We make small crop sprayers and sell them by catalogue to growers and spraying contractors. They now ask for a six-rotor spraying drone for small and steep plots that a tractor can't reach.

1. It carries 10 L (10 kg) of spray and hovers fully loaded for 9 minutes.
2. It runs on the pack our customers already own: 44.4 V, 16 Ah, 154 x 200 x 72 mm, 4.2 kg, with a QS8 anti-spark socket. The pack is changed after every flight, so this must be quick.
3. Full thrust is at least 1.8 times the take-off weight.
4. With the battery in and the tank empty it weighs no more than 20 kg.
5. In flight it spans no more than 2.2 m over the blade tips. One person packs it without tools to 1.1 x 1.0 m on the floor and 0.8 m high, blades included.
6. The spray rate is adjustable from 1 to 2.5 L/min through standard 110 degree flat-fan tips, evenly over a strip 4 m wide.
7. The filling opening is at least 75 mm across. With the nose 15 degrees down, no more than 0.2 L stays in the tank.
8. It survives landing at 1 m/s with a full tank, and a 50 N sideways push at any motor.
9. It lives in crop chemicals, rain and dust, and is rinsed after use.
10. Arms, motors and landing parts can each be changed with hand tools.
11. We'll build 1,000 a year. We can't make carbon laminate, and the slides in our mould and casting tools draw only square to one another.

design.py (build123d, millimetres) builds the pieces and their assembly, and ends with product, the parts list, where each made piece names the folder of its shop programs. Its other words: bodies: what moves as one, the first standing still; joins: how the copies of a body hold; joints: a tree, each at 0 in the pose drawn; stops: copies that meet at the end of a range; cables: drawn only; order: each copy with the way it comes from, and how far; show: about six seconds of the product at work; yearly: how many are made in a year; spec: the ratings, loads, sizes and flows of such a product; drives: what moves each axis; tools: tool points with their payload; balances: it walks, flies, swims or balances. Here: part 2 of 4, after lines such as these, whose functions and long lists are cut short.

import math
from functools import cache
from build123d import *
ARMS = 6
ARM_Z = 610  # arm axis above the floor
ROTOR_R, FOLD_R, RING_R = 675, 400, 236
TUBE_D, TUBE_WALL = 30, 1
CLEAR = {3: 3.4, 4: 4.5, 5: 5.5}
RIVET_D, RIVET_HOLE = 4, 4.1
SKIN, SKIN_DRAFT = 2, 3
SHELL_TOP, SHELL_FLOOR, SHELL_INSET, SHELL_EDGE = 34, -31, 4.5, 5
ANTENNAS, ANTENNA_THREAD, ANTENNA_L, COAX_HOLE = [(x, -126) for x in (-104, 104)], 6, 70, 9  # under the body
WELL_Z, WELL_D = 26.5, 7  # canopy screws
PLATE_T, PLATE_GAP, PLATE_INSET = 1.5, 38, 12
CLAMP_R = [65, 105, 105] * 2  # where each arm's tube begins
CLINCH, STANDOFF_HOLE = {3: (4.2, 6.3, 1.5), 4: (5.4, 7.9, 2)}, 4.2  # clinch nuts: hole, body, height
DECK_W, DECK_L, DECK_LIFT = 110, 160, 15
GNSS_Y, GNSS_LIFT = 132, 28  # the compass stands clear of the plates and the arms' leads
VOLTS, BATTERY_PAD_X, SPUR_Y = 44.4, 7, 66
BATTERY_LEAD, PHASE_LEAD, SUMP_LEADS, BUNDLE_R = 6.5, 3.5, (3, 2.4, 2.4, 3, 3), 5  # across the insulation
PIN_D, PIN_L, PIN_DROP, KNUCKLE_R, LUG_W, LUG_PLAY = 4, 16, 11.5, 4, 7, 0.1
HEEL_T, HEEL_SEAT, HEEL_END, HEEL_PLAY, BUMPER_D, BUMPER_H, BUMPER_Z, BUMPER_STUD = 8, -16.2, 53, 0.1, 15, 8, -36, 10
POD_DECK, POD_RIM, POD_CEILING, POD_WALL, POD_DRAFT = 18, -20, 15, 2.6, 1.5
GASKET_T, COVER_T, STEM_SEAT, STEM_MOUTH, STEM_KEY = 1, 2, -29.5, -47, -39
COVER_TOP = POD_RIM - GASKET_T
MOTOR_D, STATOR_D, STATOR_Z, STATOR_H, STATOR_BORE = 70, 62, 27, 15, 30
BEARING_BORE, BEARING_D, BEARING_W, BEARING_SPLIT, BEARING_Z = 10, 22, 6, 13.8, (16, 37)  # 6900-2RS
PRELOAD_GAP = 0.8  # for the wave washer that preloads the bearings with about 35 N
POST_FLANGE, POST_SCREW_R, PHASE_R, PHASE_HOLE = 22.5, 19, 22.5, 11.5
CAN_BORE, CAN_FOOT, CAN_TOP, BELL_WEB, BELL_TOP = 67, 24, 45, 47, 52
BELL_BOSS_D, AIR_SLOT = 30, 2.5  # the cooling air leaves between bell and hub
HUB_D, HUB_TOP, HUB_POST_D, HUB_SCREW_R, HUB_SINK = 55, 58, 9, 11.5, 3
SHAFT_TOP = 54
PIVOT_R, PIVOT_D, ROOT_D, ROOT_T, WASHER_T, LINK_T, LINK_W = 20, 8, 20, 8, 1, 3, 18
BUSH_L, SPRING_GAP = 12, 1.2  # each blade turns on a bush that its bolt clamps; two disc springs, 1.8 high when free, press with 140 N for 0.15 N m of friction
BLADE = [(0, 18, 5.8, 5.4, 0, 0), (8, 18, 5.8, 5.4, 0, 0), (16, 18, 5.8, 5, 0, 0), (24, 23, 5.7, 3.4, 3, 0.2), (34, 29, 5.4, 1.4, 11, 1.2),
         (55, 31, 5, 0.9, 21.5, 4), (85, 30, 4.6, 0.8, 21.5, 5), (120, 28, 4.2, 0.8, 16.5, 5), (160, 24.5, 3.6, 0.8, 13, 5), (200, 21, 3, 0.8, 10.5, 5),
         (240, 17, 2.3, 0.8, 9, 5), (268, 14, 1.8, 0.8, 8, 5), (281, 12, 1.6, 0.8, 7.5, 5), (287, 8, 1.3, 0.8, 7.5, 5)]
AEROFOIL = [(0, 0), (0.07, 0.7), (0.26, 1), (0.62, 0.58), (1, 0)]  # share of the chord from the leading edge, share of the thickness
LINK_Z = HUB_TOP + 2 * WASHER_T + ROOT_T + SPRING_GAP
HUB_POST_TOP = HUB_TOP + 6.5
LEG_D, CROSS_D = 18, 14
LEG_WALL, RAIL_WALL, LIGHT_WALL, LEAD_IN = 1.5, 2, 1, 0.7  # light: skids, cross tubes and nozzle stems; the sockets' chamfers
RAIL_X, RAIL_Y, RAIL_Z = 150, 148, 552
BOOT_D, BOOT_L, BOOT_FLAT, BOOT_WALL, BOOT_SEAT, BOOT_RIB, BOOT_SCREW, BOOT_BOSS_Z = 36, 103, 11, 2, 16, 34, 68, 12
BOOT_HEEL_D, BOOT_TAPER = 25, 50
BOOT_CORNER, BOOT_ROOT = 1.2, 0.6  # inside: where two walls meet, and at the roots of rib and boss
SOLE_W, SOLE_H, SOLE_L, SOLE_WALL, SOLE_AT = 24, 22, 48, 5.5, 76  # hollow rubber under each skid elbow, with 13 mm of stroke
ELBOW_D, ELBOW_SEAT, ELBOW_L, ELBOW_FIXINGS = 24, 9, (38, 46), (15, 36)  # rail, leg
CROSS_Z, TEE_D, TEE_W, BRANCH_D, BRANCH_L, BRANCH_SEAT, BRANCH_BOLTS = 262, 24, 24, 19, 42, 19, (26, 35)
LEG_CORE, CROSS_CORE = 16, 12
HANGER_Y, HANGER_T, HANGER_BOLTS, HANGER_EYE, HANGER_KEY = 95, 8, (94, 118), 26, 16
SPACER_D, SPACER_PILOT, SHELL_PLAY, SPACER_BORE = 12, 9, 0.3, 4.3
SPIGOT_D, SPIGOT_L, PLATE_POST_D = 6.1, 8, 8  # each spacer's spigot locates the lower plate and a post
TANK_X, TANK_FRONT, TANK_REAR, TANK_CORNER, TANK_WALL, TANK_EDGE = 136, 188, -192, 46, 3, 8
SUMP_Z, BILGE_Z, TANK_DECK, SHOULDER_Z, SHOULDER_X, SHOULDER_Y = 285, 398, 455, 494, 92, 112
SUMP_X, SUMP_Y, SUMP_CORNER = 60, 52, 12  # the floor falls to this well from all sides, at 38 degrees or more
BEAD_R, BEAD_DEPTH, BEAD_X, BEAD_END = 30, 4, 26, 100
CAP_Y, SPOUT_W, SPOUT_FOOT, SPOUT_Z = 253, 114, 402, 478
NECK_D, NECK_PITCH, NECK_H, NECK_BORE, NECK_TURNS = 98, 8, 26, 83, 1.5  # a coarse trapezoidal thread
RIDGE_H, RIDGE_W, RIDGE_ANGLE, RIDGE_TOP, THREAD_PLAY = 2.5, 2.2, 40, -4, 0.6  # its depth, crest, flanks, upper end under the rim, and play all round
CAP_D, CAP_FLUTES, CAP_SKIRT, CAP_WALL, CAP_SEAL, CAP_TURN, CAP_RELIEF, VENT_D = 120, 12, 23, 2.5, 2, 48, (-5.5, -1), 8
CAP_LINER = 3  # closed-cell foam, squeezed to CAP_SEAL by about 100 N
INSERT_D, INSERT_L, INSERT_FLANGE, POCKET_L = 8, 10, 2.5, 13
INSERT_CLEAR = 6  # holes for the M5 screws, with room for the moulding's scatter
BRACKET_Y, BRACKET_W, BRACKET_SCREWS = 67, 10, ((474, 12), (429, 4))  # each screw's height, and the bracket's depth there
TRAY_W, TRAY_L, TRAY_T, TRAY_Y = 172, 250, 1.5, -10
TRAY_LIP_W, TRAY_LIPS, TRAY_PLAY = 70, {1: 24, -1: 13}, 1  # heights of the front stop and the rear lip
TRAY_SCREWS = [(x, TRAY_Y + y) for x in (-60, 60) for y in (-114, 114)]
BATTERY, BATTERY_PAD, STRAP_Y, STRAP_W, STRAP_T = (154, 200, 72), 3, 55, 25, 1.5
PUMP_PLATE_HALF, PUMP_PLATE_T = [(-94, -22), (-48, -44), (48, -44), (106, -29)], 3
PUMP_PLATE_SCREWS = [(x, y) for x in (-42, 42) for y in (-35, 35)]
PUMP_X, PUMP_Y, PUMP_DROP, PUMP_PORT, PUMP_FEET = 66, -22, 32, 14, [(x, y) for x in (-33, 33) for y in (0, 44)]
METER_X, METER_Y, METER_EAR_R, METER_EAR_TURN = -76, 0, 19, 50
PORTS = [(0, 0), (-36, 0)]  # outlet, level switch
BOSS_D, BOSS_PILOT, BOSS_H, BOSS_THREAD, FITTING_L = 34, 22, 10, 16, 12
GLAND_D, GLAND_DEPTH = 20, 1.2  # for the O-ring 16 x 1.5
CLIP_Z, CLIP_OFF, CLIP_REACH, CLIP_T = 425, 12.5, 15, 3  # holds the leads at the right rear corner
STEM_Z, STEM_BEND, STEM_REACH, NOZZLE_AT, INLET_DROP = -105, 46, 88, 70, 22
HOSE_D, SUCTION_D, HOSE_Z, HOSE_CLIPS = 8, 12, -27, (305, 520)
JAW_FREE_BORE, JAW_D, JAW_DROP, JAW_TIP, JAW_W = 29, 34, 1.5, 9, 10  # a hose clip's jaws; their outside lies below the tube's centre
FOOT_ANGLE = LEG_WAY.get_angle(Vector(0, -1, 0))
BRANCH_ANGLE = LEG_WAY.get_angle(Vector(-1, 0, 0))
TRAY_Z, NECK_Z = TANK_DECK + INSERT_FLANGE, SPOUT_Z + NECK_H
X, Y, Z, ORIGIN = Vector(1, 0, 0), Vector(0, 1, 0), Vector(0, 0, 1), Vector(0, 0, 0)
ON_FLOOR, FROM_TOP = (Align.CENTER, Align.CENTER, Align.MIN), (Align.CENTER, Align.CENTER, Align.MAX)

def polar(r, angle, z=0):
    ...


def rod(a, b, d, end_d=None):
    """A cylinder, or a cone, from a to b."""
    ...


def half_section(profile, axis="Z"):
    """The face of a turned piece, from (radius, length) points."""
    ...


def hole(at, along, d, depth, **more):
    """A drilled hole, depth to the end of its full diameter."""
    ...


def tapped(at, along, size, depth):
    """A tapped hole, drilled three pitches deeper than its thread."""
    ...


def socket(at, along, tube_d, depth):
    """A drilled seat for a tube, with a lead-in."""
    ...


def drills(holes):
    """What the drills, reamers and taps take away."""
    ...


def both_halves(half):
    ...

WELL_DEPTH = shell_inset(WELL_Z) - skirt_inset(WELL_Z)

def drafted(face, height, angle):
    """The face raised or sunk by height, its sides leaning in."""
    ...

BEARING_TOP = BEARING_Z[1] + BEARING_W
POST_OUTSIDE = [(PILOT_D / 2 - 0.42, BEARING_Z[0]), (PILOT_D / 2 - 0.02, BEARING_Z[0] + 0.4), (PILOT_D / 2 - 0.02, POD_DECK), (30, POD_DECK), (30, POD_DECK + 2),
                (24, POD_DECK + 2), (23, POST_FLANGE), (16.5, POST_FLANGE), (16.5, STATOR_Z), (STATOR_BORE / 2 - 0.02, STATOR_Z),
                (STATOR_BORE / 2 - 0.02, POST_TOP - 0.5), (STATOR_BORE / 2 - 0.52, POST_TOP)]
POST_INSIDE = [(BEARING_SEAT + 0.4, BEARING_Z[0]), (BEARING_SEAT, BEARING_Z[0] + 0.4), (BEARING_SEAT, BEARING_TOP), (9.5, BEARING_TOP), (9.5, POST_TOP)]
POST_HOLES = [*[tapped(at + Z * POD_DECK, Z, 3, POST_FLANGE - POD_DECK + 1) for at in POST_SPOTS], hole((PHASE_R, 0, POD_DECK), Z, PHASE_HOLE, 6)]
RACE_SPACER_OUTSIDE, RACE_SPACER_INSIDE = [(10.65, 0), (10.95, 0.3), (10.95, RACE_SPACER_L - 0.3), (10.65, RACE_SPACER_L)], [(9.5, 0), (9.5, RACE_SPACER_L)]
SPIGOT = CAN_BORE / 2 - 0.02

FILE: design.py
BELL_OUTSIDE = [(SPIGOT - 0.4, CAN_TOP - 2), (SPIGOT, CAN_TOP - 1.6), (SPIGOT, CAN_TOP), (MOTOR_D / 2, CAN_TOP), (MOTOR_D / 2, BELL_WEB),
                (MOTOR_D / 2 - 4, BELL_TOP - AIR_SLOT), (BELL_BOSS_D / 2, BELL_TOP - AIR_SLOT), (BELL_BOSS_D / 2, BELL_TOP)]
BELL_INSIDE = [(31.5, CAN_TOP - 2), (31.5, CAN_TOP), (29.5, BELL_WEB), (BEARING_BORE / 2 + 0.4, BELL_WEB), (BEARING_BORE / 2, BELL_WEB + 0.4), (BEARING_BORE / 2, BELL_TOP)]
HUB_SPOTS = [polar(HUB_SCREW_R, 90 * k) for k in range(4)]
BELL_HOLES = [*[tapped(at + Z * BELL_TOP, -Z, 3, BELL_TOP - BELL_WEB + 1) for at in HUB_SPOTS], *[hole(polar(22, 22.5 + 45 * k, BELL_TOP - AIR_SLOT), -Z, 10.5, 4) for k in range(8)]]
# The journal slides into the inner rings, so that nothing is pressed through the balls; a removable retaining compound sets while the wave washer
# holds the preload. The stub is pressed into the bell.
JOURNAL, STUB, COLLAR_Z = BEARING_BORE / 2 - 0.01, BEARING_BORE / 2 + 0.015, BEARING_TOP + PRELOAD_GAP
SHAFT_OUTSIDE = [(JOURNAL - 0.4, BEARING_Z[0]), (JOURNAL, BEARING_Z[0] + 0.4), (JOURNAL, COLLAR_Z), (6.5, COLLAR_Z), (6.5, BELL_WEB), (STUB, BELL_WEB),
                 (STUB, SHAFT_TOP - 0.4), (STUB - 0.4, SHAFT_TOP)]
SHAFT_HOLES = [tapped(Z * BEARING_Z[0], Z, 4, 9), tapped(Z * SHAFT_TOP, -Z, 3, 11)]
HUB_OUTSIDE = [(HUB_D / 2, BELL_TOP), (HUB_D / 2, HUB_TOP - 0.5), (HUB_D / 2 - 0.5, HUB_TOP), (HUB_POST_D / 2, HUB_TOP), (HUB_POST_D / 2, HUB_POST_TOP)]
HUB_INSIDE = [(STUB + 0.44, BELL_TOP), (STUB + 0.035, BELL_TOP + 0.4), (STUB + 0.035, SHAFT_TOP + 0.5), (CLEAR[3] / 2, SHAFT_TOP + 0.5), (CLEAR[3] / 2, HUB_POST_TOP)]
PIVOT_SINK = HUB_TOP + BUSH_L - LINK_Z


def turned(outside, inside, holes=()):
    with BuildPart() as part:
        revolve(half_section(outside + inside[::-1]), Axis.Z)
        if holes:
            add(drills(holes), mode=Mode.SUBTRACT)
    return part.part


def make_stator_post():
    return turned(POST_OUTSIDE, POST_INSIDE, POST_HOLES)


def make_race_spacer():
    return turned(RACE_SPACER_OUTSIDE, RACE_SPACER_INSIDE)


def make_bell():
    return turned(BELL_OUTSIDE, BELL_INSIDE, BELL_HOLES)


def make_rotor_shaft():
    return turned(SHAFT_OUTSIDE, [(0, BEARING_Z[0]), (0, SHAFT_TOP)], SHAFT_HOLES)


def make_propeller_hub():
    with BuildPart() as hub:
        revolve(half_section(HUB_OUTSIDE + HUB_INSIDE[::-1]), Axis.Z)
        with Locations((0, 0, HUB_TOP)):
            with Locations(*HUB_SPOTS):
                CounterBoreHole(CLEAR[3] / 2, 3, HUB_SINK, 8)
            with GridLocations(2 * PIVOT_R, 0, 2, 1):  # M4, with a seat for the blade's bush
                CounterBoreHole(2, PIVOT_D / 2 + 0.025, PIVOT_SINK, 8)
    return hub.part


LINK_HOLES = [*[hole((s * PIVOT_R, 0, LINK_T), -Z, 4.2, LINK_T + 1) for s in (1, -1)], *[hole((x, 0, LINK_T), -Z, CLEAR[3], LINK_T + 1) for x in (-7, 0, 7)]]


def make_hub_link():
    with BuildPart() as link:
        with BuildSketch():
            SlotOverall(HUB_D + 1, LINK_W)
        extrude(amount=LINK_T)
        add(drills(LINK_HOLES), mode=Mode.SUBTRACT)
    return link.part


def chord_point(row, share, lift=0):
    """A point of a blade section, by its share of the chord from the leading edge."""
    x, width, _, _, pitch, rise = row
    y = width * (0.5 - share)
    return Vector(x, y, rise + y * math.tan(math.radians(pitch)) + lift)


def blade_section(row):
    thick, land = row[2:4]
    back = [chord_point(row, u, land / 2 + 0.85 * (thick - land) * t) for u, t in AEROFOIL]
    face = [chord_point(row, u, -land / 2 - 0.15 * (thick - land) * t) for u, t in AEROFOIL[::-1]]
    steps = [0, 0.15, 0.37, 0.67, 1]
    return Face(Wire([Edge.make_spline(back, parameters=steps), Edge.make_line(back[-1], face[0]),
                      Edge.make_spline(face, parameters=[1 - s for s in steps[::-1]]), Edge.make_line(face[-1], back[0])]))


def make_blade_ccw():
    with BuildPart() as part:
        loft([blade_section(row) for row in BLADE])
        revolve(half_section([(0, -ROOT_T / 2), (ROOT_D / 2 - 0.1, -ROOT_T / 2), (ROOT_D / 2, 0), (ROOT_D / 2 - 0.1, ROOT_T / 2), (0, ROOT_T / 2)]), Axis.Z)
        Hole(PIVOT_D / 2 + 0.1)
        for side in (1, -1):  # cored on the blade's side of the eye, where the stress is least
            with BuildSketch(Plane.XY.offset(side * ROOT_T / 2), mode=Mode.PRIVATE) as recess:
                SlotArc(Edge.make_circle(PIVOT_D / 2 + 3, start_angle=-70, end_angle=70), 2.2)
            add(drafted(recess.sketch.face(), -side * 2, 5), mode=Mode.SUBTRACT)
    return part.part


def make_blade_cw():
    return mirror(make_blade_ccw(), Plane.XZ)


# ---------------------------------------------------------------- undercarriage

BOOT_GAP = 0.2  # each half stands off the tubes' plane, so that the screws squeeze the tubes
BOOT_MITRE, BOOT_MOUTH = Plane(ORIGIN, z_dir=polar(1, FOOT_ANGLE / 2 - 90)), Plane(X * BOOT_L, z_dir=(-1, 0, -0.06))


def boot_body(wall=0):
    """One arm of the skid elbow along x, mitred on the bisector; with wall, the room inside."""
    with BuildPart() as arm:
        heel_r, r = BOOT_HEEL_D / 2 - wall, BOOT_D / 2 - wall
        with Locations((0, 0, -BOOT_GAP)):
            add(Solid.revolve(half_section([(0, -20), (heel_r - 2, -20), (r, BOOT_TAPER), (r, BOOT_L + 5), (0, BOOT_L + 5)], "X"), 200, Axis.X).rotate(Axis.X, -100))
        split(bisect_by=BOOT_MITRE)
        split(bisect_by=BOOT_MOUTH.offset(wall))
        heel = polar(1, FOOT_ANGLE + 180)
        split(bisect_by=Plane(heel * (BOOT_FLAT - wall), z_dir=-heel - Z * 0.03))
        split(bisect_by=Plane(X * (wall - BOOT_FLAT), z_dir=(1, 0, -0.03)))
        split(bisect_by=Plane.XY.offset(-bool(wall)))
    return arm.part


def boot_room():
    def on_wall(edges):
        """Those that arch over the room, but for the mitre's."""
        return [edge for edge in edges if (edge @ 0.5).Z > 0 and BOOT_MITRE.to_local_coords(edge @ 0.5).Z > 0.1]

    with BuildPart() as room:
        add(boot_body(BOOT_WALL))
        fillet(on_wall(room.edges().filter_by(GeomType.ELLIPSE)), BOOT_CORNER)
        with BuildSketch(Plane.XY.offset(BOOT_D / 2), mode=Mode.PRIVATE) as rib:
            with Locations((BOOT_RIB, 0)):
                Rectangle(1.4, 2 * BOOT_D)
        add([drafted(rib.sketch.face(), -BOOT_D / 2 - 2, 0.6), rod((BOOT_SCREW, 0, BOOT_D / 2), (BOOT_SCREW, 0, -2), 13.5, 12.4)], mode=Mode.SUBTRACT)
        fillet(on_wall(room.edges(Select.NEW)), BOOT_ROOT)
        add(rod((BOOT_SEAT, 0, -BOOT_GAP), (BOOT_L + 1, 0, -BOOT_GAP), LEG_D).split(BOOT_MOUTH.offset(-0.2)))
    return room.part


def make_skid_elbow_half():
    with BuildPart() as half:
        add(boot_body())
        add(boot_room(), mode=Mode.SUBTRACT)
        with BuildSketch(Plane.XY.offset(BOOT_BOSS_Z)):  # takes the screw's head or traps its nut
            with Locations((BOOT_SCREW, 0)):
                RegularPolygon(3.65, 6, major_radius=False)
        extrude(amount=8, taper=-2, mode=Mode.SUBTRACT)
        with Locations((BOOT_SCREW, 0)):
            Hole(CLEAR[4] / 2)
        mirror(about=BOOT_MITRE)
    return half.part


def sole_section():
    """About the skid's axis, with y up."""
    centre = SOLE_W / 2 - SOLE_H - BOOT_D / 2
    with BuildSketch() as section:
        with Locations((0, centre)):
            Circle(SOLE_W / 2)
            Rectangle(SOLE_W, SOLE_W / 2 + 1, align=(Align.CENTER, Align.MIN))
            Circle(SOLE_W / 2 - SOLE_WALL, mode=Mode.SUBTRACT)
        Circle(BOOT_D / 2, mode=Mode.SUBTRACT)
    return section.sketch


def make_skid_sole():
    with BuildPart() as sole:
        extrude(Plane.YZ * sole_section(), SOLE_L, dir=X)
    return sole.part


ELBOW_WAYS = (X, polar(1, 180 - FOOT_ANGLE))  # rail, leg
ELBOW_SIDES = (-Y, polar(1, 270 - FOOT_ANGLE))  # the outside of the bend


def elbow_core():
    """Of sand, with its prints"""
    mitre = Plane(ORIGIN, z_dir=ELBOW_WAYS[0] - ELBOW_WAYS[1])
    a, b = [rod(way * (length + 15), way * -9, LEG_CORE).split(mitre, keep) for way, length, keep in zip(ELBOW_WAYS, ELBOW_L, (Keep.TOP, Keep.BOTTOM))]
    return a + b


def socket_blank(way, length, d):
    """One branch of a cast fitting, from the node; its mouth is drafted both ways from the parting."""
    with BuildPart() as branch:
        add(rod(ORIGIN, way * (length + 1), d))
        for side in (1, -1):
            split(bisect_by=Plane(way * length, z_dir=-way - Z * (0.026 * side)))
    return branch.part


def elbow_casting():
    with BuildPart() as elbow:
        add([socket_blank(way, length, ELBOW_D) for way, length in zip(ELBOW_WAYS, ELBOW_L)])
        Sphere(ELBOW_D / 2 + 0.1, rotation=(0, 0, 40))
        add(elbow_core(), mode=Mode.SUBTRACT)
    return elbow.part


ELBOW_HOLES = [*[socket(way * length, -way, LEG_D, length - ELBOW_SEAT) for way, length in zip(ELBOW_WAYS, ELBOW_L)],
               *[hole(way * at + side * (ELBOW_D / 2), -side, d, depth)  # the rail's rivet, the leg's bolt
                 for way, side, at, d, depth in zip(ELBOW_WAYS, ELBOW_SIDES, ELBOW_FIXINGS, (RIVET_HOLE, CLEAR[4]), (6, ELBOW_D + 1))]]


def make_top_elbow():
    with BuildPart() as elbow:
        add(elbow_casting())
        add(drills(ELBOW_HOLES), mode=Mode.SUBTRACT)
    return elbow.part


BRANCH = polar(1, BRANCH_ANGLE)


def tee_core():
    """Of sand, with its prints"""
    return rod(X * -TEE_W, X * TEE_W, LEG_CORE) + rod(ORIGIN, BRANCH * (BRANCH_L + 12), CROSS_CORE)


def tee_casting():
    with BuildPart() as tee:
        add([socket_blank(X, TEE_W / 2, TEE_D), socket_blank(-X, TEE_W / 2, TEE_D), socket_blank(BRANCH, BRANCH_L, BRANCH_D)])
        add(tee_core(), mode=Mode.SUBTRACT)
    return tee.part


TEE_HOLES = [*[socket(X * (s * TEE_W / 2), X * -s, LEG_D, TEE_W / 2 + 1) for s in (1, -1)], socket(BRANCH * BRANCH_L, -BRANCH, CROSS_D, BRANCH_L - BRANCH_SEAT),
             hole(Y * (-TEE_D / 2), Y, RIVET_HOLE, 5), *[hole(BRANCH * at + Z * (BRANCH_D / 2), -Z, CLEAR[3], BRANCH_D + 1) for at in BRANCH_BOLTS]]


def make_cross_tee():
    with BuildPart() as tee:
        add(tee_casting())
        add(drills(TEE_HOLES), mode=Mode.SUBTRACT)
    return tee.part


HANGER_TOP = ARM_Z + SHELL_FLOOR - SHELL_PLAY - RAIL_Z
HANGER_HOLES = [*[socket(Z * z, Z * s, LEG_D, HANGER_T / 2 + 1) for z, s in ((HANGER_T, -1), (0, 1))], tapped((0, -HANGER_KEY, HANGER_T / 2), Y, 4, 10),
                *[tapped((x - RAIL_X, HANGER_TOP, HANGER_T / 2), -Y, 4, 10.5) for x in HANGER_BOLTS]]


def hanger_plan():
    """About the rail's axis, y up."""
    heel, toe, eye = HANGER_BOLTS[0] - RAIL_X - 7, HANGER_BOLTS[1] - RAIL_X + 7, HANGER_EYE / 2
    with BuildSketch() as plan:
        Polygon((heel, HANGER_TOP), (heel, HANGER_TOP - 18), (toe - 4, HANGER_TOP - 24), (-8, -HANGER_KEY), (8, -HANGER_KEY), (eye + 1, -5), (eye + 1, 8), (toe, HANGER_TOP), align=None)
        fillet(plan.vertices(), 4)
    return plan.sketch


def make_rail_hanger():
    with BuildPart() as hanger:
        extrude(hanger_plan(), HANGER_T, dir=Z)
        add(drills(HANGER_HOLES), mode=Mode.SUBTRACT)
    return hanger.part


SPACER_L = -PLATE_GAP / 2 - PLATE_T - SHELL_FLOOR
SPACER_TOP = SPACER_L + SPIGOT_L
SPACER_OUTSIDE = [(SPACER_PILOT / 2, -SHELL_PLAY), (SPACER_PILOT / 2, SKIN), (SPACER_D / 2, SKIN), (SPACER_D / 2, SPACER_L),
                  (SPIGOT_D / 2, SPACER_L), (SPIGOT_D / 2, SPACER_TOP - 1), (SPIGOT_D / 2 - 0.5, SPACER_TOP)]
SPACER_INSIDE = [(SPACER_BORE / 2, -SHELL_PLAY), (SPACER_BORE / 2, SPACER_TOP)]


def make_hanger_spacer():
    """Carries the bolt's load past the shell's floor, and keeps that down with its shoulder. Its play drains and vents the body"""
    return turned(SPACER_OUTSIDE, SPACER_INSIDE)


# ---------------------------------------------------------------- tank

def tank_plan(x, front, rear, corner, z):
    half = [(x - corner, rear), (x, rear + corner), (x, front - corner), (x - corner, front)]
    return Face(Wire.make_polygon([(px, py, z) for px, py in both_halves(half)]))


def creases(solid):
    """The edges at which two faces meet at an angle."""
    normals = {}
    for face in solid.faces():
        for edge in face.edges():
            normals.setdefault(edge, []).append(face.normal_at(edge @ 0.5))
    return [edge for edge, pair in normals.items() if len(pair) == 2 and pair[0].get_angle(pair[1]) > 20]


NECK_ROOT, FLANK = NECK_D / 2 - RIDGE_H, math.tan(math.radians(RIDGE_ANGLE / 2))
CAP = Pos(0, CAP_Y, NECK_Z) * Rot(0, 0, CAP_TURN)


def helix(inner, outer, width, top, turns):
    """A right-handed ridge, so wide at its outer radius, in half turns; the highest ends at top, toward +x."""
    foot = width / 2 + (outer - inner) * FLANK
    section = half_section([(inner, -foot), (outer, -width / 2), (outer, width / 2), (inner, foot)])
    half = Solid.sweep(section, Wire([Edge.make_helix(NECK_PITCH, NECK_PITCH / 2, inner)]), is_frenet=True)
    return [Pos(0, 0, top - k * NECK_PITCH / 2) * Rot(0, 0, 180 * k) * half for k in range(1, round(2 * turns) + 1)]


def insert_pocket(wall=0):
    """A blind pocket for an insert, or with wall the melt that closes over it. z = 0 is the tank's outside."""
    r = INSERT_D / 2 + 1.1 * wall
    with BuildPart() as pocket:
        Cylinder(r, POCKET_L + wall, align=FROM_TOP)
        if wall:
            fillet(pocket.edges().sort_by(Axis.Z)[0], 1.3 * wall)
    return pocket.part


@cache
def tank_form(wall=0):
    """The tank as a solid, or with wall the room inside it: sump, belly, two shoulders beside the battery, the spout and its neck."""
    def eased(edges):
        fillet(edges, TANK_EDGE - wall)

    slant = wall * math.tan(math.radians(22.5))
    belly = (TANK_X - wall, TANK_FRONT - wall, TANK_REAR + wall, TANK_CORNER - wall + slant)
    sump = (SUMP_X - slant, SUMP_Y - slant, -SUMP_Y + slant, SUMP_CORNER)
    with BuildPart() as body:
        loft([tank_plan(*sump, SUMP_Z + wall), tank_plan(*belly, BILGE_Z + slant), tank_plan(*belly, TANK_DECK - wall)], ruled=True)
        eased(body.edges())
    with BuildPart() as shoulder:
        with BuildSketch(Plane.YZ.offset(SHOULDER_X + wall)):
            Polygon((-SHOULDER_Y - 20 + wall, TANK_DECK - 25), (SHOULDER_Y + 20 - wall, TANK_DECK - 25), (SHOULDER_Y - wall, SHOULDER_Z - wall), (-SHOULDER_Y + wall, SHOULDER_Z - wall), align=None)
        extrude(amount=TANK_X - SHOULDER_X - 2 * wall)
        eased(shoulder.edges().filter_by_position(Axis.Z, TANK_DECK - 20, NECK_Z))
    with BuildPart() as spout:
        with BuildSketch(Plane.XY.offset(SPOUT_Z - wall)):
            with Locations((0, CAP_Y - 35)):
                SlotCenterToCenter(70, SPOUT_W - 2 * wall, rotation=90)
        extrude(amount=-140)
        split(bisect_by=Plane((0, TANK_FRONT, SPOUT_FOOT), z_dir=(0, -1, 2.5)).offset(wall))
        eased([e for f in spout.faces().filter_by(GeomType.PLANE) if abs(f.normal_at().Z) > 0.5 for e in f.edges()])
    with BuildPart() as neck:
        add(rod((0, CAP_Y, SPOUT_Z - 10), (0, CAP_Y, NECK_Z - wall), 2 * (NECK_ROOT - wall)))
        if not wall:
            fillet(neck.edges().sort_by(Axis.Z)[-1], 2)
    with BuildPart() as tank:
        add([body.part, shoulder.part, shoulder.part.mirror(Plane.YZ), spout.part, neck.part])
        if wall:  # the melt rounds off where the outside has a crease
            fillet(creases(tank.part), wall)
        for x in (-BEAD_X, BEAD_X):  # beads stiffen the deck and drain it to the rear
            with BuildSketch(Plane.XY.offset(TANK_DECK + BEAD_R - BEAD_DEPTH)):
                with Locations((x, BEAD_END + TANK_REAR)):
                    SlotCenterToCenter(-2 * TANK_REAR, 2 * (BEAD_R + wall), rotation=90)
                split(bisect_by=Plane.YZ.offset(x))
            revolve(axis=Axis((x, 0, TANK_DECK + BEAD_R - BEAD_DEPTH), Y), mode=Mode.SUBTRACT)
        add([Plane(at, z_dir=out) * insert_pocket(wall) for at, out in INSERT_SEATS], mode=Mode.SUBTRACT)
        if not wall:
            add([CAP * turn for turn in helix(NECK_ROOT - 0.5, NECK_D / 2, RIDGE_W, RIDGE_TOP, NECK_TURNS)])
    return tank.part


CLIP_OUT = polar(1, -45)
CLIP_SPOT = Vector(TANK_X - TANK_CORNER / 2, TANK_REAR + TANK_CORNER / 2, CLIP_Z)
INSERT_SEATS = [*[(Vector(sx * TANK_X, sy * BRACKET_Y, z), X * sx) for z, _ in BRACKET_SCREWS for sx in (1, -1) for sy in (1, -1)],
                *[(Vector(x, y, TANK_DECK), Z) for x, y in TRAY_SCREWS], *[(Vector(x, y, SUMP_Z), -Z) for x, y in PUMP_PLATE_SCREWS],
                (CLIP_SPOT + Z.cross(CLIP_OUT) * CLIP_REACH, CLIP_OUT)]
TANK_HOLES = [*[hole((x, y, SUMP_Z), Z, BOSS_PILOT, 6) for x, y in PORTS], hole((0, CAP_Y, NECK_Z), -Z, NECK_BORE, 5)]


def make_tank():
    with BuildPart() as tank:
        add(tank_form())
        add(tank_form(TANK_WALL), mode=Mode.SUBTRACT)
        add(drills(TANK_HOLES), mode=Mode.SUBTRACT)
    return tank.part


BOSS_OUTSIDE = [(GLAND_D / 2 + 3, -BOSS_H), (GLAND_D / 2 + 3, -3), (BOSS_D / 2, -3), (BOSS_D / 2, 0), (BOSS_PILOT / 2, 0), (BOSS_PILOT / 2, TANK_WALL)]
BOSS_INSIDE = [(GLAND_D / 2, -BOSS_H), (GLAND_D / 2, GLAND_DEPTH - BOSS_H), (BOSS_THREAD / 2, GLAND_DEPTH - BOSS_H), (BOSS_THREAD / 2, TANK_WALL)]


def make_tank_boss():
    """Spin-welded into the sump, tapped M16 x 1.5 and sealed by an O-ring"""
    return turned(BOSS_OUTSIDE, BOSS_INSIDE)


CAP_CORE, CAP_ROOT = 2 * (NECK_ROOT + THREAD_PLAY), NECK_D / 2 + THREAD_PLAY
GROOVE_TIP, GROOVE_TOP = RIDGE_W + 0.4, RIDGE_TOP + 0.35  # the groove's lower flank bears on the ridge
# The thread is chamfered to its root at the mouth and at the relief, so that its ridge ends blunt
CAP_BORE = [(CAP_ROOT + 0.3, -CAP_SKIRT), (CAP_CORE / 2, RIDGE_H + 0.3 - CAP_SKIRT), (CAP_CORE / 2, CAP_RELIEF[0] - RIDGE_H), *[(CAP_ROOT, z) for z in CAP_RELIEF]]


def cap_moulding():
    """z = 0 is the neck's rim."""
    top = CAP_SEAL + CAP_WALL + 0.5
    with BuildSketch(Plane.XY.offset(-CAP_SKIRT)) as grip:
        Circle(CAP_D / 2)
        with PolarLocations(CAP_D / 2 + 28.2, CAP_FLUTES, 180 / CAP_FLUTES):
            Circle(30, mode=Mode.SUBTRACT)
    with BuildSketch(Plane.XY.offset(top)) as panels:
        Circle(50.5)
        Circle(19.5, mode=Mode.SUBTRACT)
        with PolarLocations(30, 3):
            Rectangle(60, 11, mode=Mode.SUBTRACT)
        fillet(panels.vertices(), 3)
    with BuildPart() as cap:
        add(drafted(grip.sketch.face(), CAP_SKIRT + top, 1.5))
        revolve(half_section([(CAP_D / 2 - 5, top), (CAP_D / 2 + 1, top - 4), (CAP_D / 2 + 1, top)]), Axis.Z, mode=Mode.SUBTRACT)
        revolve(half_section([(CAP_ROOT + 2.3, -CAP_SKIRT), (CAP_D / 2 - 4, -CAP_SKIRT), (CAP_D / 2 - 4.6, CAP_SEAL - 0.7), (CAP_D / 2 - 5.3, CAP_SEAL), (CAP_ROOT + 2.6, CAP_SEAL)]),
                Axis.Z, mode=Mode.SUBTRACT)
        add(rod(Z * -CAP_SKIRT, Z * CAP_SEAL, CAP_CORE - 0.3, CAP_CORE - 0.8), mode=Mode.SUBTRACT)
        add([drafted(panel, -1.2, 50) for panel in panels.sketch.faces()], mode=Mode.SUBTRACT)
        revolve(half_section([(9, top), (12.5, top), (10.75, top - 1.2)]), Axis.Z, mode=Mode.SUBTRACT)
        Hole(VENT_D / 2)
    return cap.part


def make_filler_cap():
    with BuildPart() as cap:
        add(cap_moulding())
        revolve(half_section([(0, -CAP_SKIRT), *CAP_BORE, (0, CAP_RELIEF[1])]), Axis.Z, mode=Mode.SUBTRACT)
        for turn in helix(CAP_CORE / 2 - 0.5, CAP_ROOT - 0.02, GROOVE_TIP, GROOVE_TOP, 3):
            add(turn, mode=Mode.SUBTRACT)
    return cap.part


def make_cap_gasket():
    with BuildPart() as gasket:
        with BuildSketch():
            Circle(CAP_CORE / 2)
            Circle(NECK_BORE / 2 - 3, mode=Mode.SUBTRACT)
        extrude(amount=CAP_LINER)
    return gasket.part


BRACKET_X, SADDLE_Z = TANK_X + INSERT_FLANGE, RAIL_Z - LEG_D / 2
BRACKET_HOLES = [*[hole((BRACKET_X, z, BRACKET_W / 2), X, INSERT_CLEAR, depth + 1) for z, depth in BRACKET_SCREWS], tapped((RAIL_X, SADDLE_Z, BRACKET_W / 2), -Y, 4, 13.5)]


def bracket_plan():
    """As seen from behind: a saddle under the rail, and a leg down the tank's side."""
    (upper, deep), (lower, slim) = BRACKET_SCREWS
    horn, top = RAIL_X + 10, SADDLE_Z + 4
    with BuildSketch() as plan:
        Polygon((BRACKET_X, lower - 8), (BRACKET_X + slim, lower - 8), (BRACKET_X + slim, lower + 7), (BRACKET_X + deep, upper - 7), (BRACKET_X + deep, SADDLE_Z - 32),
                (horn - 4, SADDLE_Z - 20), (horn, top), (RAIL_X - 10, top), (BRACKET_X + 4, SADDLE_Z - 24), (BRACKET_X, upper + 10), align=None)
        with Locations((RAIL_X, RAIL_Z)):
            Circle(LEG_D / 2, mode=Mode.SUBTRACT)
        fillet(plan.vertices(), 1)
    return plan.sketch


def make_tank_bracket():
    """Hangs the tank from a rail. Its two screws take the moment of a side load"""
    with BuildPart() as bracket:
        extrude(bracket_plan(), BRACKET_W, dir=Z)
        add(drills(BRACKET_HOLES), mode=Mode.SUBTRACT)
    return bracket.part


LIP_AT = BATTERY[1] / 2 + TRAY_PLAY  # inner face of a lip, whose bend has a radius of one thickness


def tray_floor():
    """The tray's flat middle, cut back at both ends to where the lips bend."""
    with BuildSketch() as floor:
        RectangleRounded(TRAY_W, TRAY_L, 14)
        for side in (1, -1):
            with Locations(*[(side * 36, 20 * k + 10) for k in range(-4, 4)]):
                SlotOverall(58, 13, rotation=side * 20, mode=Mode.SUBTRACT)
            with Locations((0, side * (LIP_AT - TRAY_T + 20))):
                Rectangle(TRAY_LIP_W + 6, 40, mode=Mode.SUBTRACT)
        with GridLocations(TRAY_LIP_W + 3, 2 * (LIP_AT - TRAY_T), 2, 2):  # bend reliefs
            SlotOverall(7, 3, rotation=90, mode=Mode.SUBTRACT)
        fillet(floor.vertices().filter_by(lambda v: abs(v.X) < TRAY_LIP_W and abs(v.Y) > TRAY_L / 2 - 0.1), 4)
        with GridLocations(BATTERY[0] + STRAP_T, 2 * STRAP_Y, 2, 2):
            SlotOverall(STRAP_W + 5, 4, rotation=90, mode=Mode.SUBTRACT)
        with Locations(*[(x, y - TRAY_Y) for x, y in TRAY_SCREWS]):  # the tank grows more than the tray
            SlotOverall(CLEAR[5] + 2, CLEAR[5], rotation=90, mode=Mode.SUBTRACT)
    return floor.sketch


def tray_lip(high):
    """At the front end."""
    with BuildPart() as lip:
        with BuildSketch(Plane.YZ):
            with Locations((LIP_AT - TRAY_T, 2 * TRAY_T)):
                Circle(2 * TRAY_T)
                Circle(TRAY_T, mode=Mode.SUBTRACT)
                Rectangle(10, 10, align=(Align.MIN, Align.MAX), mode=Mode.INTERSECT)
            with Locations((LIP_AT, 2 * TRAY_T)):
                Rectangle(TRAY_T, high - 2 * TRAY_T, align=Align.MIN)
        extrude(amount=TRAY_LIP_W / 2, both=True)
        fillet(lip.edges().filter_by(Axis.Y).group_by(Axis.Z)[-1], 4)
    return lip.part


def make_battery_tray():
    with BuildPart() as tray:
        extrude(tray_floor(), TRAY_T, dir=Z)
        add([Rot(0, 0, 90 - 90 * side) * tray_lip(high) for side, high in TRAY_LIPS.items()])
    return tray.part


METER_EARS = [polar(s * METER_EAR_R, METER_EAR_TURN) for s in (1, -1)]
PUMP_SPOTS = [*[(PUMP_X + x, PUMP_Y + y) for x, y in PUMP_FEET], *[(METER_X + ear.X, METER_Y + ear.Y) for ear in METER_EARS]]
PUMP_PLATE_HOLES = [tapped((x, y, PUMP_PLATE_T), -Z, 3, PUMP_PLATE_T + 1) for x, y in PUMP_SPOTS]


def make_pump_plate():
    with BuildPart() as plate:
        with BuildSketch() as plan:
            Polygon(*PUMP_PLATE_HALF, *[(x, -y) for x, y in reversed(PUMP_PLATE_HALF)], align=None)
            fillet(plan.vertices(), 8)
            with Locations((PORTS[1][0] / 2, 0)):  # round the tank's bosses
                SlotCenterToCenter(-PORTS[1][0], BOSS_D + 4, mode=Mode.SUBTRACT)
            with Locations((PUMP_X, 0)):
                RectangleRounded(52, 34, 8, mode=Mode.SUBTRACT)
            with Locations(*[Pos(x, y) * Rot(0, 0, math.degrees(math.atan2(y, x))) for x, y in PUMP_PLATE_SCREWS]):  # along the tank's shrinkage
                SlotOverall(INSERT_CLEAR + 2.5, INSERT_CLEAR, mode=Mode.SUBTRACT)
        extrude(amount=PUMP_PLATE_T)
        add(drills(PUMP_PLATE_HOLES), mode=Mode.SUBTRACT)
    return plate.part


STEM_HOLES = [hole(polar(LEG_D / 2, a, STEM_KEY), polar(-1, a), RIVET_HOLE, 3) for a in (60, 180, 300)]  # one for each way that it may point

def make_nozzle_stem():
    with BuildPart() as stem:
        with BuildLine(Plane.XZ) as path:
            FilletPolyline((0, STEM_SEAT), (0, STEM_Z), (STEM_REACH, STEM_Z), radius=STEM_BEND)
        with BuildSketch(Plane.XY.offset(STEM_SEAT)):
            Circle(LEG_D / 2)
            Circle(LEG_D / 2 - LIGHT_WALL, mode=Mode.SUBTRACT)
        sweep(path=path.line)
        add(drills(STEM_HOLES), mode=Mode.SUBTRACT)
    return stem.part


# ---------------------------------------------------------------- bought parts

def screw(d, length, button=False):
    """ISO 4762 or ISO 7380; z = 0 is the face that bears."""
    across, high, key = ({3: (5.7, 1.65, 2), 4: (7.6, 2.2, 2.5), 5: (9.5, 2.75, 3)} if button else {3: (5.5, 3, 2.5), 4: (7, 4, 3)})[d]
    r, tip = across / 2, 0.12 * d
    head = [(r, 0.15 * high), (0.88 * r, 0.45 * high), (0.45 * r, high)] if button else [(r, 0.9 * high), (0.9 * r, high)]
    with BuildPart() as part:
        revolve(half_section([(0, -length), (d / 2 - tip, -length), (d / 2, tip - length), (d / 2, 0), (r, 0), *head, (0, high)]), Axis.Z)
        with BuildSketch(Plane.XY.offset(high)):
            RegularPolygon(key / 2, 6, major_radius=False)
        extrude(amount=-0.55 * high, mode=Mode.SUBTRACT)
    return part.part


def locknut(d):
    """ISO 10511"""
    flats, hexagon, high = {3: (5.5, 2.4, 4), 4: (7, 3.2, 5)}[d]
    with BuildPart() as nut:
        with BuildSketch():
            RegularPolygon(flats / 2, 6, major_radius=False)
        extrude(amount=hexagon)
        Cone(0.47 * flats, 0.43 * flats, high, align=ON_FLOOR)
        Hole(d / 2)
    return nut.part


def ring(bore, outside, high, z=0):
    return turned([(outside / 2, z), (outside / 2, z + high)], [(bore / 2, z), (bore / 2, z + high)])


def rivet(grip):
    dome = [(3.5, 0), (3.1, 1.1), (1.9, 2), (0, 2.4)]
    return turned([*[(r, -grip - z) for r, z in dome[::-1]], (RIVET_D / 2, -grip), (RIVET_D / 2, 0), *dome], [])


def o_ring(bore, cord):
    with BuildPart() as part:
        Torus((bore + cord) / 2, cord / 2)
    return part.part


def make_hinge_pin():
    return turned([(0, 0), (1.6, 0), (PIN_D / 2, 0.4), (PIN_D / 2, PIN_L - 0.4), (1.6, PIN_L), (0, PIN_L)], [])


def clinch_nut(d):
    shank, body, high = CLINCH[d]
    return turned([(shank / 2, -0.9), (shank / 2, 0), (body / 2, 0), (body / 2, high)], [(d / 2, -0.9), (d / 2, high)])


def make_deck_post():
    with BuildPart() as post:
        with BuildSketch():
            RegularPolygon(2.75, 6, major_radius=False)
        extrude(amount=DECK_LIFT)
        Cylinder(1.5, 5, align=FROM_TOP)
        add(rod(Z * (DECK_LIFT - 8), Z * DECK_LIFT, 3), mode=Mode.SUBTRACT)
    return post.part


WELL_FLANGE = WELL_DEPTH - SKIN


def make_well_nut():
    """As drawn up by its screw, with a bulge behind the wall"""
    r, top = WELL_D / 2 + 0.05, WELL_FLANGE + 0.3
    return turned([(r - 0.2, -9), (r - 0.2, -5.5), (r + 0.8, -3.2), (r + 0.7, -SKIN - 0.2), (r, -SKIN - 0.2), (r, 0), (4.8, 0), (4.8, top)], [(1.5, -9), (1.5, top)])


def plugged(outside, leads):
    """A rubber bush, with a way (spot, diameter) for each lead, as the leads stretch it."""
    return turned(outside, [(0, outside[0][1]), (0, outside[-1][1])], [hole(at + Z * outside[-1][1], -Z, d, 12) for at, d in leads])


BATTERY_WAYS = [(X * (s * BATTERY_PAD_X), BATTERY_LEAD) for s in (1, -1)]
SUMP_WAYS = [(polar(BUNDLE_R, 72 * k), d) for k, d in enumerate(SUMP_LEADS)]
PHASE_WAYS = [(polar(2.6, 120 * k), PHASE_LEAD) for k in range(3)]


def grommet(d, leads):
    """For the shell's floor. It grips each lead; the slits through which they go in are left out"""
    r = d / 2 + 0.2
    return plugged([(r + 1.5, -4), (r + 1.5, 0), (r, 0), (r, SKIN), (r + 1.5, SKIN), (r + 0.5, SKIN + 2)], leads)


def make_phase_bush():
    r = PHASE_HOLE / 2 + 0.15
    return plugged([(r + 1.5, POD_CEILING - 1.5), (r + 1.5, POD_CEILING), (r, POD_CEILING), (r, POST_FLANGE - 1)], PHASE_WAYS)


def make_lead_clip():
    """z = 0 lies on a tank insert's flange; the leads run along x."""
    with BuildPart() as clip:
        with BuildSketch(Plane.YZ):
            with Locations((CLIP_REACH, CLIP_OFF - INSERT_FLANGE)):
                Circle(BUNDLE_R + 3)
            with Locations((-7, 0)):
                Rectangle(CLIP_REACH + 7, CLIP_T, align=Align.MIN)
            with Locations((CLIP_REACH, CLIP_OFF - INSERT_FLANGE)):
                Circle(BUNDLE_R + 1.5, mode=Mode.SUBTRACT)
        extrude(amount=6.5, both=True)
        Hole(CLEAR[5] / 2)
    return clip.part


def make_stator():
    """24 teeth, each with its coil"""
    with BuildPart() as stator:
        with BuildSketch(Plane.XY.offset(STATOR_Z)):
            Circle(STATOR_D / 2)
            Circle(STATOR_BORE / 2, mode=Mode.SUBTRACT)
            with PolarLocations(STATOR_D / 2, 24, 7.5):
                Rectangle(22, 1.4, mode=Mode.SUBTRACT)
        extrude(amount=STATOR_H)
        with BuildSketch(Plane.XY.offset(STATOR_Z - 3)):
            with PolarLocations(24.5, 24):
                Rectangle(9, 3.6)
        extrude(amount=STATOR_H + 6)
    return stator.part


def make_magnet_ring():
    """A steel can with 28 magnets"""
    with BuildPart() as can:
        add(ring(CAN_BORE, MOTOR_D, CAN_TOP - CAN_FOOT, CAN_FOOT))
        with BuildSketch(Plane.XY.offset(STATOR_Z - 0.5)):
            with PolarLocations(STATOR_D / 2 + 1.8, 28):
                Rectangle(2.8, 5.6)
        extrude(amount=STATOR_H + 1)
    return can.part


ESC_H = 16
MR60 = (18, 11, 8, 5)  # width, length, height, nose
PHASE_SOCKET = Pos(15, 1, COVER_TOP + ESC_H) * Rot(0, 0, -90)


def make_speed_controller():
    with BuildPart() as esc:
        with BuildSketch(Plane.XY.offset(COVER_TOP)):
            RectangleRounded(50, 33, 8)
        extrude(amount=ESC_H)
        add([rod((-16, y, COVER_TOP + ESC_H + 2), (4, y, COVER_TOP + ESC_H + 2), 10) for y in (-10.5, 10.5)])  # capacitors
        add(PHASE_SOCKET * xt_socket(*MR60))
    return esc.part


def make_blade_spring():
    """One of a pair, as squeezed; z = 0 is where their inner rims meet."""
    return turned([(8, SPRING_GAP / 2 - 0.4), (8, SPRING_GAP / 2)], [(PIVOT_D / 2 + 0.1, 0), (PIVOT_D / 2 + 0.1, 0.4)])


def make_coax_grommet():
    r = COAX_HOLE / 2 + 0.1
    return turned([(r + 1.5, -2), (r + 1.5, 0), (r, 0), (r, PLATE_T), (r + 1.5, PLATE_T), (r + 0.5, PLATE_T + 2)], [(2.5, -2), (2.5, PLATE_T + 2)])


def make_fold_buffer():
    """z = 0 is the face that seats; the stud points to -z."""
    return turned([(0, -BUMPER_STUD), (2, -BUMPER_STUD), (2, 0), (BUMPER_D / 2, 0), (BUMPER_D / 2, BUMPER_H - 1), (BUMPER_D / 2 - 1, BUMPER_H), (0, BUMPER_H)], [])


def make_tank_insert():
    """Its knurl is left out"""
    return turned([(INSERT_D / 2, -INSERT_L), (INSERT_D / 2, 0), (5.5, 0), (5.5, INSERT_FLANGE)], [(2.5, -INSERT_L), (2.5, INSERT_FLANGE)])


def make_vent():
    top = CAP_SEAL + CAP_WALL + 0.5
    r = VENT_D / 2 + 0.15
    return turned([(r - 0.5, CAP_SEAL - 3), (r + 0.8, CAP_SEAL), (r, CAP_SEAL), (r, top), (7, top), (6, top + 1.5)], [(0.75, CAP_SEAL - 3), (0.75, top + 1.5)])


def case(size, corner, edge, plugs=()):
    """An electronic unit that stands on z = 0, with sockets (x, y, long in x, long in y) in its sides."""
    with BuildPart() as unit:
        with BuildSketch():
            RectangleRounded(*size[:2], corner)
        extrude(amount=size[2])
        chamfer(unit.faces().sort_by(Axis.Z)[-1].edges(), edge)
        for x, y, dx, dy in plugs:
            with Locations((x, y, size[2] / 2 - 1)):
                Box(dx, dy, 6)
    return unit.part


FC_PAD, FC_SIZE, PMU_SIZE, HUB_SIZE, RADIO_SIZE = 3, (54, 72, 16), (54, 32, 13), (54, 32, 12), (46, 34, 13)


def make_satellite_receiver():
    return turned([(0, 0), (27, 0), (27, 9), (24, 13), (16, 15), (0, 15)], [])


def make_receiver_stand():
    return turned([(0, 0), (20, 0), (20, 2), (5, 5), (5, GNSS_LIFT - 5), (20, GNSS_LIFT - 2), (20, GNSS_LIFT), (0, GNSS_LIFT)], [])


ANTENNA_SHANK = SKIN + 4.5


def make_antenna():
    """z = 0 bears under the shell's floor."""
    r = ANTENNA_THREAD / 2
    return turned([(0, -ANTENNA_L), (3, 1.5 - ANTENNA_L), (4, -18), (5.5, -14), (5.5, 0), (r, 0), (r, ANTENNA_SHANK), (0, ANTENNA_SHANK)], [])


def make_antenna_nut():
    with BuildPart() as nut:
        with BuildSketch():
            RegularPolygon(5, 6, major_radius=False)
        extrude(amount=3.2)
        Hole(ANTENNA_THREAD / 2)
    return nut.part


def xt_plug(width, length, high):
    """A keyed plug or socket that lies on z = 0 and runs from x = 0 to length."""
    with BuildPart() as plug:
        with BuildSketch(Plane.YZ):
            key = 0.3 * high
            Polygon((-width / 2, 0), (width / 2 - key, 0), (width / 2, key), (width / 2, high - key), (width / 2 - key, high), (-width / 2, high), align=None)
        extrude(amount=length)
    return plug.part


XT60_H, PLUG_L, XT30_L = 8.2, 12, 7
XT60, XT30 = (15.5, PLUG_L, XT60_H, 6), (10.2, XT30_L, 5.2, 4)


def xt_socket(width, length, high, nose, grip=0.06):
    """Its nose points to +x from x = 0."""
    return xt_plug(width, -length, high) + Pos(nose / 2, 0, high / 2) * Box(nose, width - 3.5 + grip, high - 2.8 + grip)


def xt_mate(width, length, high, nose):
    return xt_plug(width, length, high) - xt_socket(width, length, high, nose, 0)


def make_battery():
    with BuildPart() as pack:
        Box(*BATTERY, align=ON_FLOOR)
        fillet(pack.edges(), 5)
        with Locations((0, -BATTERY[1] / 2, 40)):  # its QS8 outlet
            Box(40, 24, 20)
        with Locations((0, -BATTERY[1] / 2 - 12, 40)):
            Box(30, 18, 12, mode=Mode.SUBTRACT)
    return pack.part


def make_battery_plug():
    with BuildPart() as plug:
        with Locations((0, -BATTERY[1] / 2 - 12, 40)):
            Box(36, 16, 16, align=(Align.CENTER, Align.MAX, Align.CENTER))
            fillet(plug.edges().filter_by(Axis.Y), 5)
            Box(30.06, 18, 12.06)
        add([rod((at.X, 0, 40), (at.X, -BATTERY[1], 40), d + 0.1) for at, d in BATTERY_WAYS], mode=Mode.SUBTRACT)  # its two leads end in the contacts
    return plug.part


def make_strap():
    under = TRAY_T + BATTERY_PAD
    with BuildPart() as strap:
        with BuildSketch(Plane.XZ):
            with Locations((0, (BATTERY[2] - under) / 2)):
                RectangleRounded(BATTERY[0] + 2 * STRAP_T, BATTERY[2] + under + 2 * STRAP_T, 2 + STRAP_T)
                RectangleRounded(BATTERY[0], BATTERY[2] + under, 2, mode=Mode.SUBTRACT)
        extrude(amount=STRAP_W / 2, both=True)
        with Locations((30, 0, BATTERY[2] + STRAP_T)):  # buckle
            Box(24, STRAP_W + 5, 4, align=ON_FLOOR)
    return strap.part


PUMP_MOUTH, PUMP_BELL, PUMP_SOCKET = -52, 48, 36


def make_pump_body():
    """z = 0 is the face of its feet; the shaft runs along y."""
    centre = -Z * PUMP_DROP
    with BuildPart() as pump:
        with BuildSketch(Plane.XZ.offset(34)):
            with Locations((0, -PUMP_DROP)):
                RectangleRounded(54, 54, 14)
        extrude(amount=-24)  # valve head
        add([rod(centre - Y * 10, centre + Y * 22, 50), rod(centre + Y * 22, centre + Y * PUMP_BELL, 44), rod(centre + Y * PUMP_BELL, centre + Y * (PUMP_BELL + 18), 35)])
        with BuildSketch():
            with Locations((0, 22)):
                RectangleRounded(78, 56, 5)
        extrude(amount=-3)
        with Locations((0, 22, -3)):
            Box(26, 40, 10, align=FROM_TOP)
        with Locations((PUMP_SOCKET - 6, -22, 12 - PUMP_DROP)):  # sealed three-way socket
            Box(12, 16, 9)
        for side, d in ((1, SUCTION_D), (-1, HOSE_D)):  # push-fit inlet and outlet
            port = centre + X * (side * PUMP_PORT)
            add(rod(port + Y * PUMP_MOUTH, port - Y * 30, d + 6))
            add([rod(port + Y * PUMP_MOUTH, port - Y * 36, d + 0.1), rod(port - Y * 36, port - Y * 25, d - 3)], mode=Mode.SUBTRACT)
        valve = centre - Y * 22 - Z * 30  # the bypass valve leads from outlet to inlet above 4.5 bar; its spring cap is at the end
        add([rod(valve - X * 20, valve + X * 18, 16), rod(valve + X * 18, valve + X * 28, 12)])
        add(rod(centre + Y * 30, centre + Y * 80, 6.05), mode=Mode.SUBTRACT)
        add(drills([hole((x, y, 0), -Z, CLEAR[3], 3) for x, y in PUMP_FEET]), mode=Mode.SUBTRACT)
    return pump.part


def make_pump_rotor():
    with BuildPart() as rotor:
        revolve(half_section([(0, -18), (3, -18), (3, 18), (18, 18), (18, 1), (21, 1), (21, 19), (18, 22), (0, 22)]), Axis.Z)
        with Locations((0, 0, 22)):
            with PolarLocations(12, 5):
                Hole(3, 5)
    return rotor.part


METER_MOUTH, METER_SOCKET = 32, 19


def make_flow_meter():
    centre = -Z * PUMP_DROP
    with BuildPart() as meter:
        with BuildSketch():
            SlotCenterToCenter(2 * METER_EAR_R, 12, rotation=METER_EAR_TURN)
        extrude(amount=-3)
        Cylinder(13, PUMP_DROP + 9, align=FROM_TOP)
        add([rod(centre - Y * METER_MOUTH, centre + Y * 20, 14), rod(centre + Y * 20, centre + Y * (METER_MOUTH + 10), HOSE_D)])
        add(rod(centre + Z * 16, centre + Z * 16 - X * METER_SOCKET, 9))  # sealed socket
        add([rod(centre - Y * 50, centre + Y * 50, 5), rod(centre - Y * 50, centre - Y * 16, HOSE_D + 0.1)], mode=Mode.SUBTRACT)  # push-fit inlet
        add(drills([hole(ear, -Z, CLEAR[3], 3) for ear in METER_EARS]), mode=Mode.SUBTRACT)
    return meter.part


TEE_ARM, TEE_EAR, HOSE_TEE_D = 20, 11, 14


def make_hose_tee():
    """Push fitting: the run along x, the branch down, an ear for a screw."""
    with BuildPart() as tee:
        add([rod(-X * TEE_ARM, X * TEE_ARM, HOSE_TEE_D), rod(ORIGIN, -Z * TEE_ARM, HOSE_TEE_D - 0.5)])
        with BuildSketch(Plane.XY.offset(HOSE_TEE_D / 2 + 0.5)):
            SlotCenterPoint((0, TEE_EAR / 2 + 1), (0, TEE_EAR), 9)
        extrude(amount=-3)
        add([rod(-X * TEE_ARM, X * TEE_ARM, HOSE_D + 0.1), rod(ORIGIN, -Z * TEE_ARM, HOSE_D - 0.08)], mode=Mode.SUBTRACT)
        with Locations((0, TEE_EAR)):
            Hole(CLEAR[3] / 2)
    return tee.part


COCK_L, STRAINER_PORT, STRAINER_MOUTH, PUSH_IN = 26, -30, 32, 16


def make_outlet_cock():
    """Screws into a tank boss, and may end at any angle: its outlet is a stem on the axis. z = 0 is the boss's mouth."""
    with BuildPart() as cock:
        revolve(half_section([(4.5, FITTING_L), (BOSS_THREAD / 2, FITTING_L), (BOSS_THREAD / 2, 0), (13, 0), (13, -5), (10, -7), (10, -COCK_L), (SUCTION_D / 2, -COCK_L),
                              (SUCTION_D / 2, -COCK_L - PUSH_IN), (4.5, -COCK_L - PUSH_IN)]), Axis.Z)
        add(rod((0, 8, -16), (0, 14, -16), 12))
        with Locations((0, 17, -16)):  # handle, open
            Box(4, 6, 18)
    return cock.part


def make_strainer():
    """Its push-fit socket, at z = 0, swivels on the cock's stem until the port faces its hose."""
    port = Z * STRAINER_PORT
    with BuildPart() as strainer:
        revolve(half_section([(SUCTION_D / 2 - 0.04, 0), (10, 0), (10, -14), (17, -19), (17, -44), (15, -62), (0, -62), (0, -59), (12, -59), (14, -22), (4.5, -19),
                              (4.5, -PUSH_IN), (SUCTION_D / 2 - 0.04, -PUSH_IN)]), Axis.Z)
        add(rod(port - Y * 14, port - Y * STRAINER_MOUTH, SUCTION_D + 6))
        add([rod(port, port - Y * 18, 9), rod(port - Y * 18, port - Y * STRAINER_MOUTH, SUCTION_D + 0.1)], mode=Mode.SUBTRACT)
    return strainer.part


def make_level_switch():
    return turned([(0, -16), (7, -16), (7, -6), (12, -6), (12, 0), (BOSS_THREAD / 2, 0), (BOSS_THREAD / 2, FITTING_L), (5, FITTING_L), (5, 16), (0, 21)], [])


NOZZLE_EAR, EAR_FOOT, INLET_MOUTH, NOZZLE_FOOT = 14, -8, -24, -66


def make_nozzle_body():
    """Saddle for an 18 mm pipe along x, hose inlet, anti-drip valve and bayonet."""
    with BuildPart() as body:
        add(rod(-X * 11, X * 11, 24))
        Box(22, 37, 9)
        add(rod((0, NOZZLE_EAR, 0), (0, NOZZLE_EAR, EAR_FOOT), 8.5))
        Cylinder(9, -NOZZLE_FOOT + 8, align=FROM_TOP)
        add([rod((0, 0, -INLET_DROP), (INLET_MOUTH, 0, -INLET_DROP), 14), rod((0, 0, -48), (-20, 0, -48), 16), rod((-20, 0, -48), (-36, 0, -48), 26)])
        add(rod(-X * 12, X * 12, LEG_D), mode=Mode.SUBTRACT)
        with Locations((0, NOZZLE_EAR)):
            Box(24, 14, 1.5, mode=Mode.SUBTRACT)
        add([rod((0, 0, -INLET_DROP), (INLET_MOUTH, 0, -INLET_DROP), HOSE_D + 0.1), rod(-Z * INLET_DROP, -Z * 80, 6)], mode=Mode.SUBTRACT)
        add([rod((0, NOZZLE_EAR, 0), (0, NOZZLE_EAR, 5), CLEAR[3]), rod((0, NOZZLE_EAR, 0), (0, NOZZLE_EAR, EAR_FOOT), 3)], mode=Mode.SUBTRACT)
    return body.part


def make_nozzle_cap():
    with BuildPart() as cap:
        revolve(half_section([(9, 0), (14, 0), (14, -13), (7, -16), (5, -23), (0.5, -23), (3, -8), (9, -8)]), Axis.Z)
        with PolarLocations(15, 2, 45):
            Box(8, 3, 12, align=FROM_TOP)
    return cap.part


def make_hose_clip():
    """Snaps under an arm and carries the hose. Its jaws taper to their tips and reach well past the tube's middle; they are drawn as the tube spreads them."""
    with BuildPart() as clip:
        with BuildSketch(Plane.YZ):
            with Locations((0, -JAW_DROP)):
                Circle(JAW_D / 2)
            with Locations((0, HOSE_Z)):
                Circle(HOSE_D / 2 + 2)
                Rectangle(4, 12, align=(Align.CENTER, Align.MIN))
                Circle(HOSE_D / 2 + 0.5, mode=Mode.SUBTRACT)
            Circle(TUBE_D / 2, mode=Mode.SUBTRACT)
            with Locations((0, JAW_TIP)):
                Rectangle(JAW_D, JAW_D, align=(Align.CENTER, Align.MIN), mode=Mode.SUBTRACT)
        extrude(amount=JAW_W / 2, both=True)
    return clip.part


# ---------------------------------------------------------------- where the copies stand

def facing(at, z_dir, x_dir=None):
    return Location(Plane(Vector(at), x_dir=x_dir, z_dir=z_dir))


def within(frames, *places):
    return [frame * place for frame in frames for place in places]


def at_holes(holes):
    """Places for the fasteners of those holes."""
    return [facing(h["at"], -h["along"]) for h in holes]


FLIP, BODY = Rot(180, 0, 0), Pos(0, 0, ARM_Z)
ARM = [BODY * Rot(0, 0, 60 * k) for k in range(ARMS)]
FOLD, POD, RING = within(ARM, Pos(FOLD_R, 0)), within(ARM, Pos(ROTOR_R, 0)), within(ARM, Pos(RING_R, 0))
CLAMP = [arm * Pos(r, 0) for arm, r in zip(ARM, CLAMP_R)]
HUB = within(POD, Rot(0, 0, 90))
PIVOTS = [Rot(0, 0, a) * Pos(PIVOT_R, 0) for a in (0, 180)]
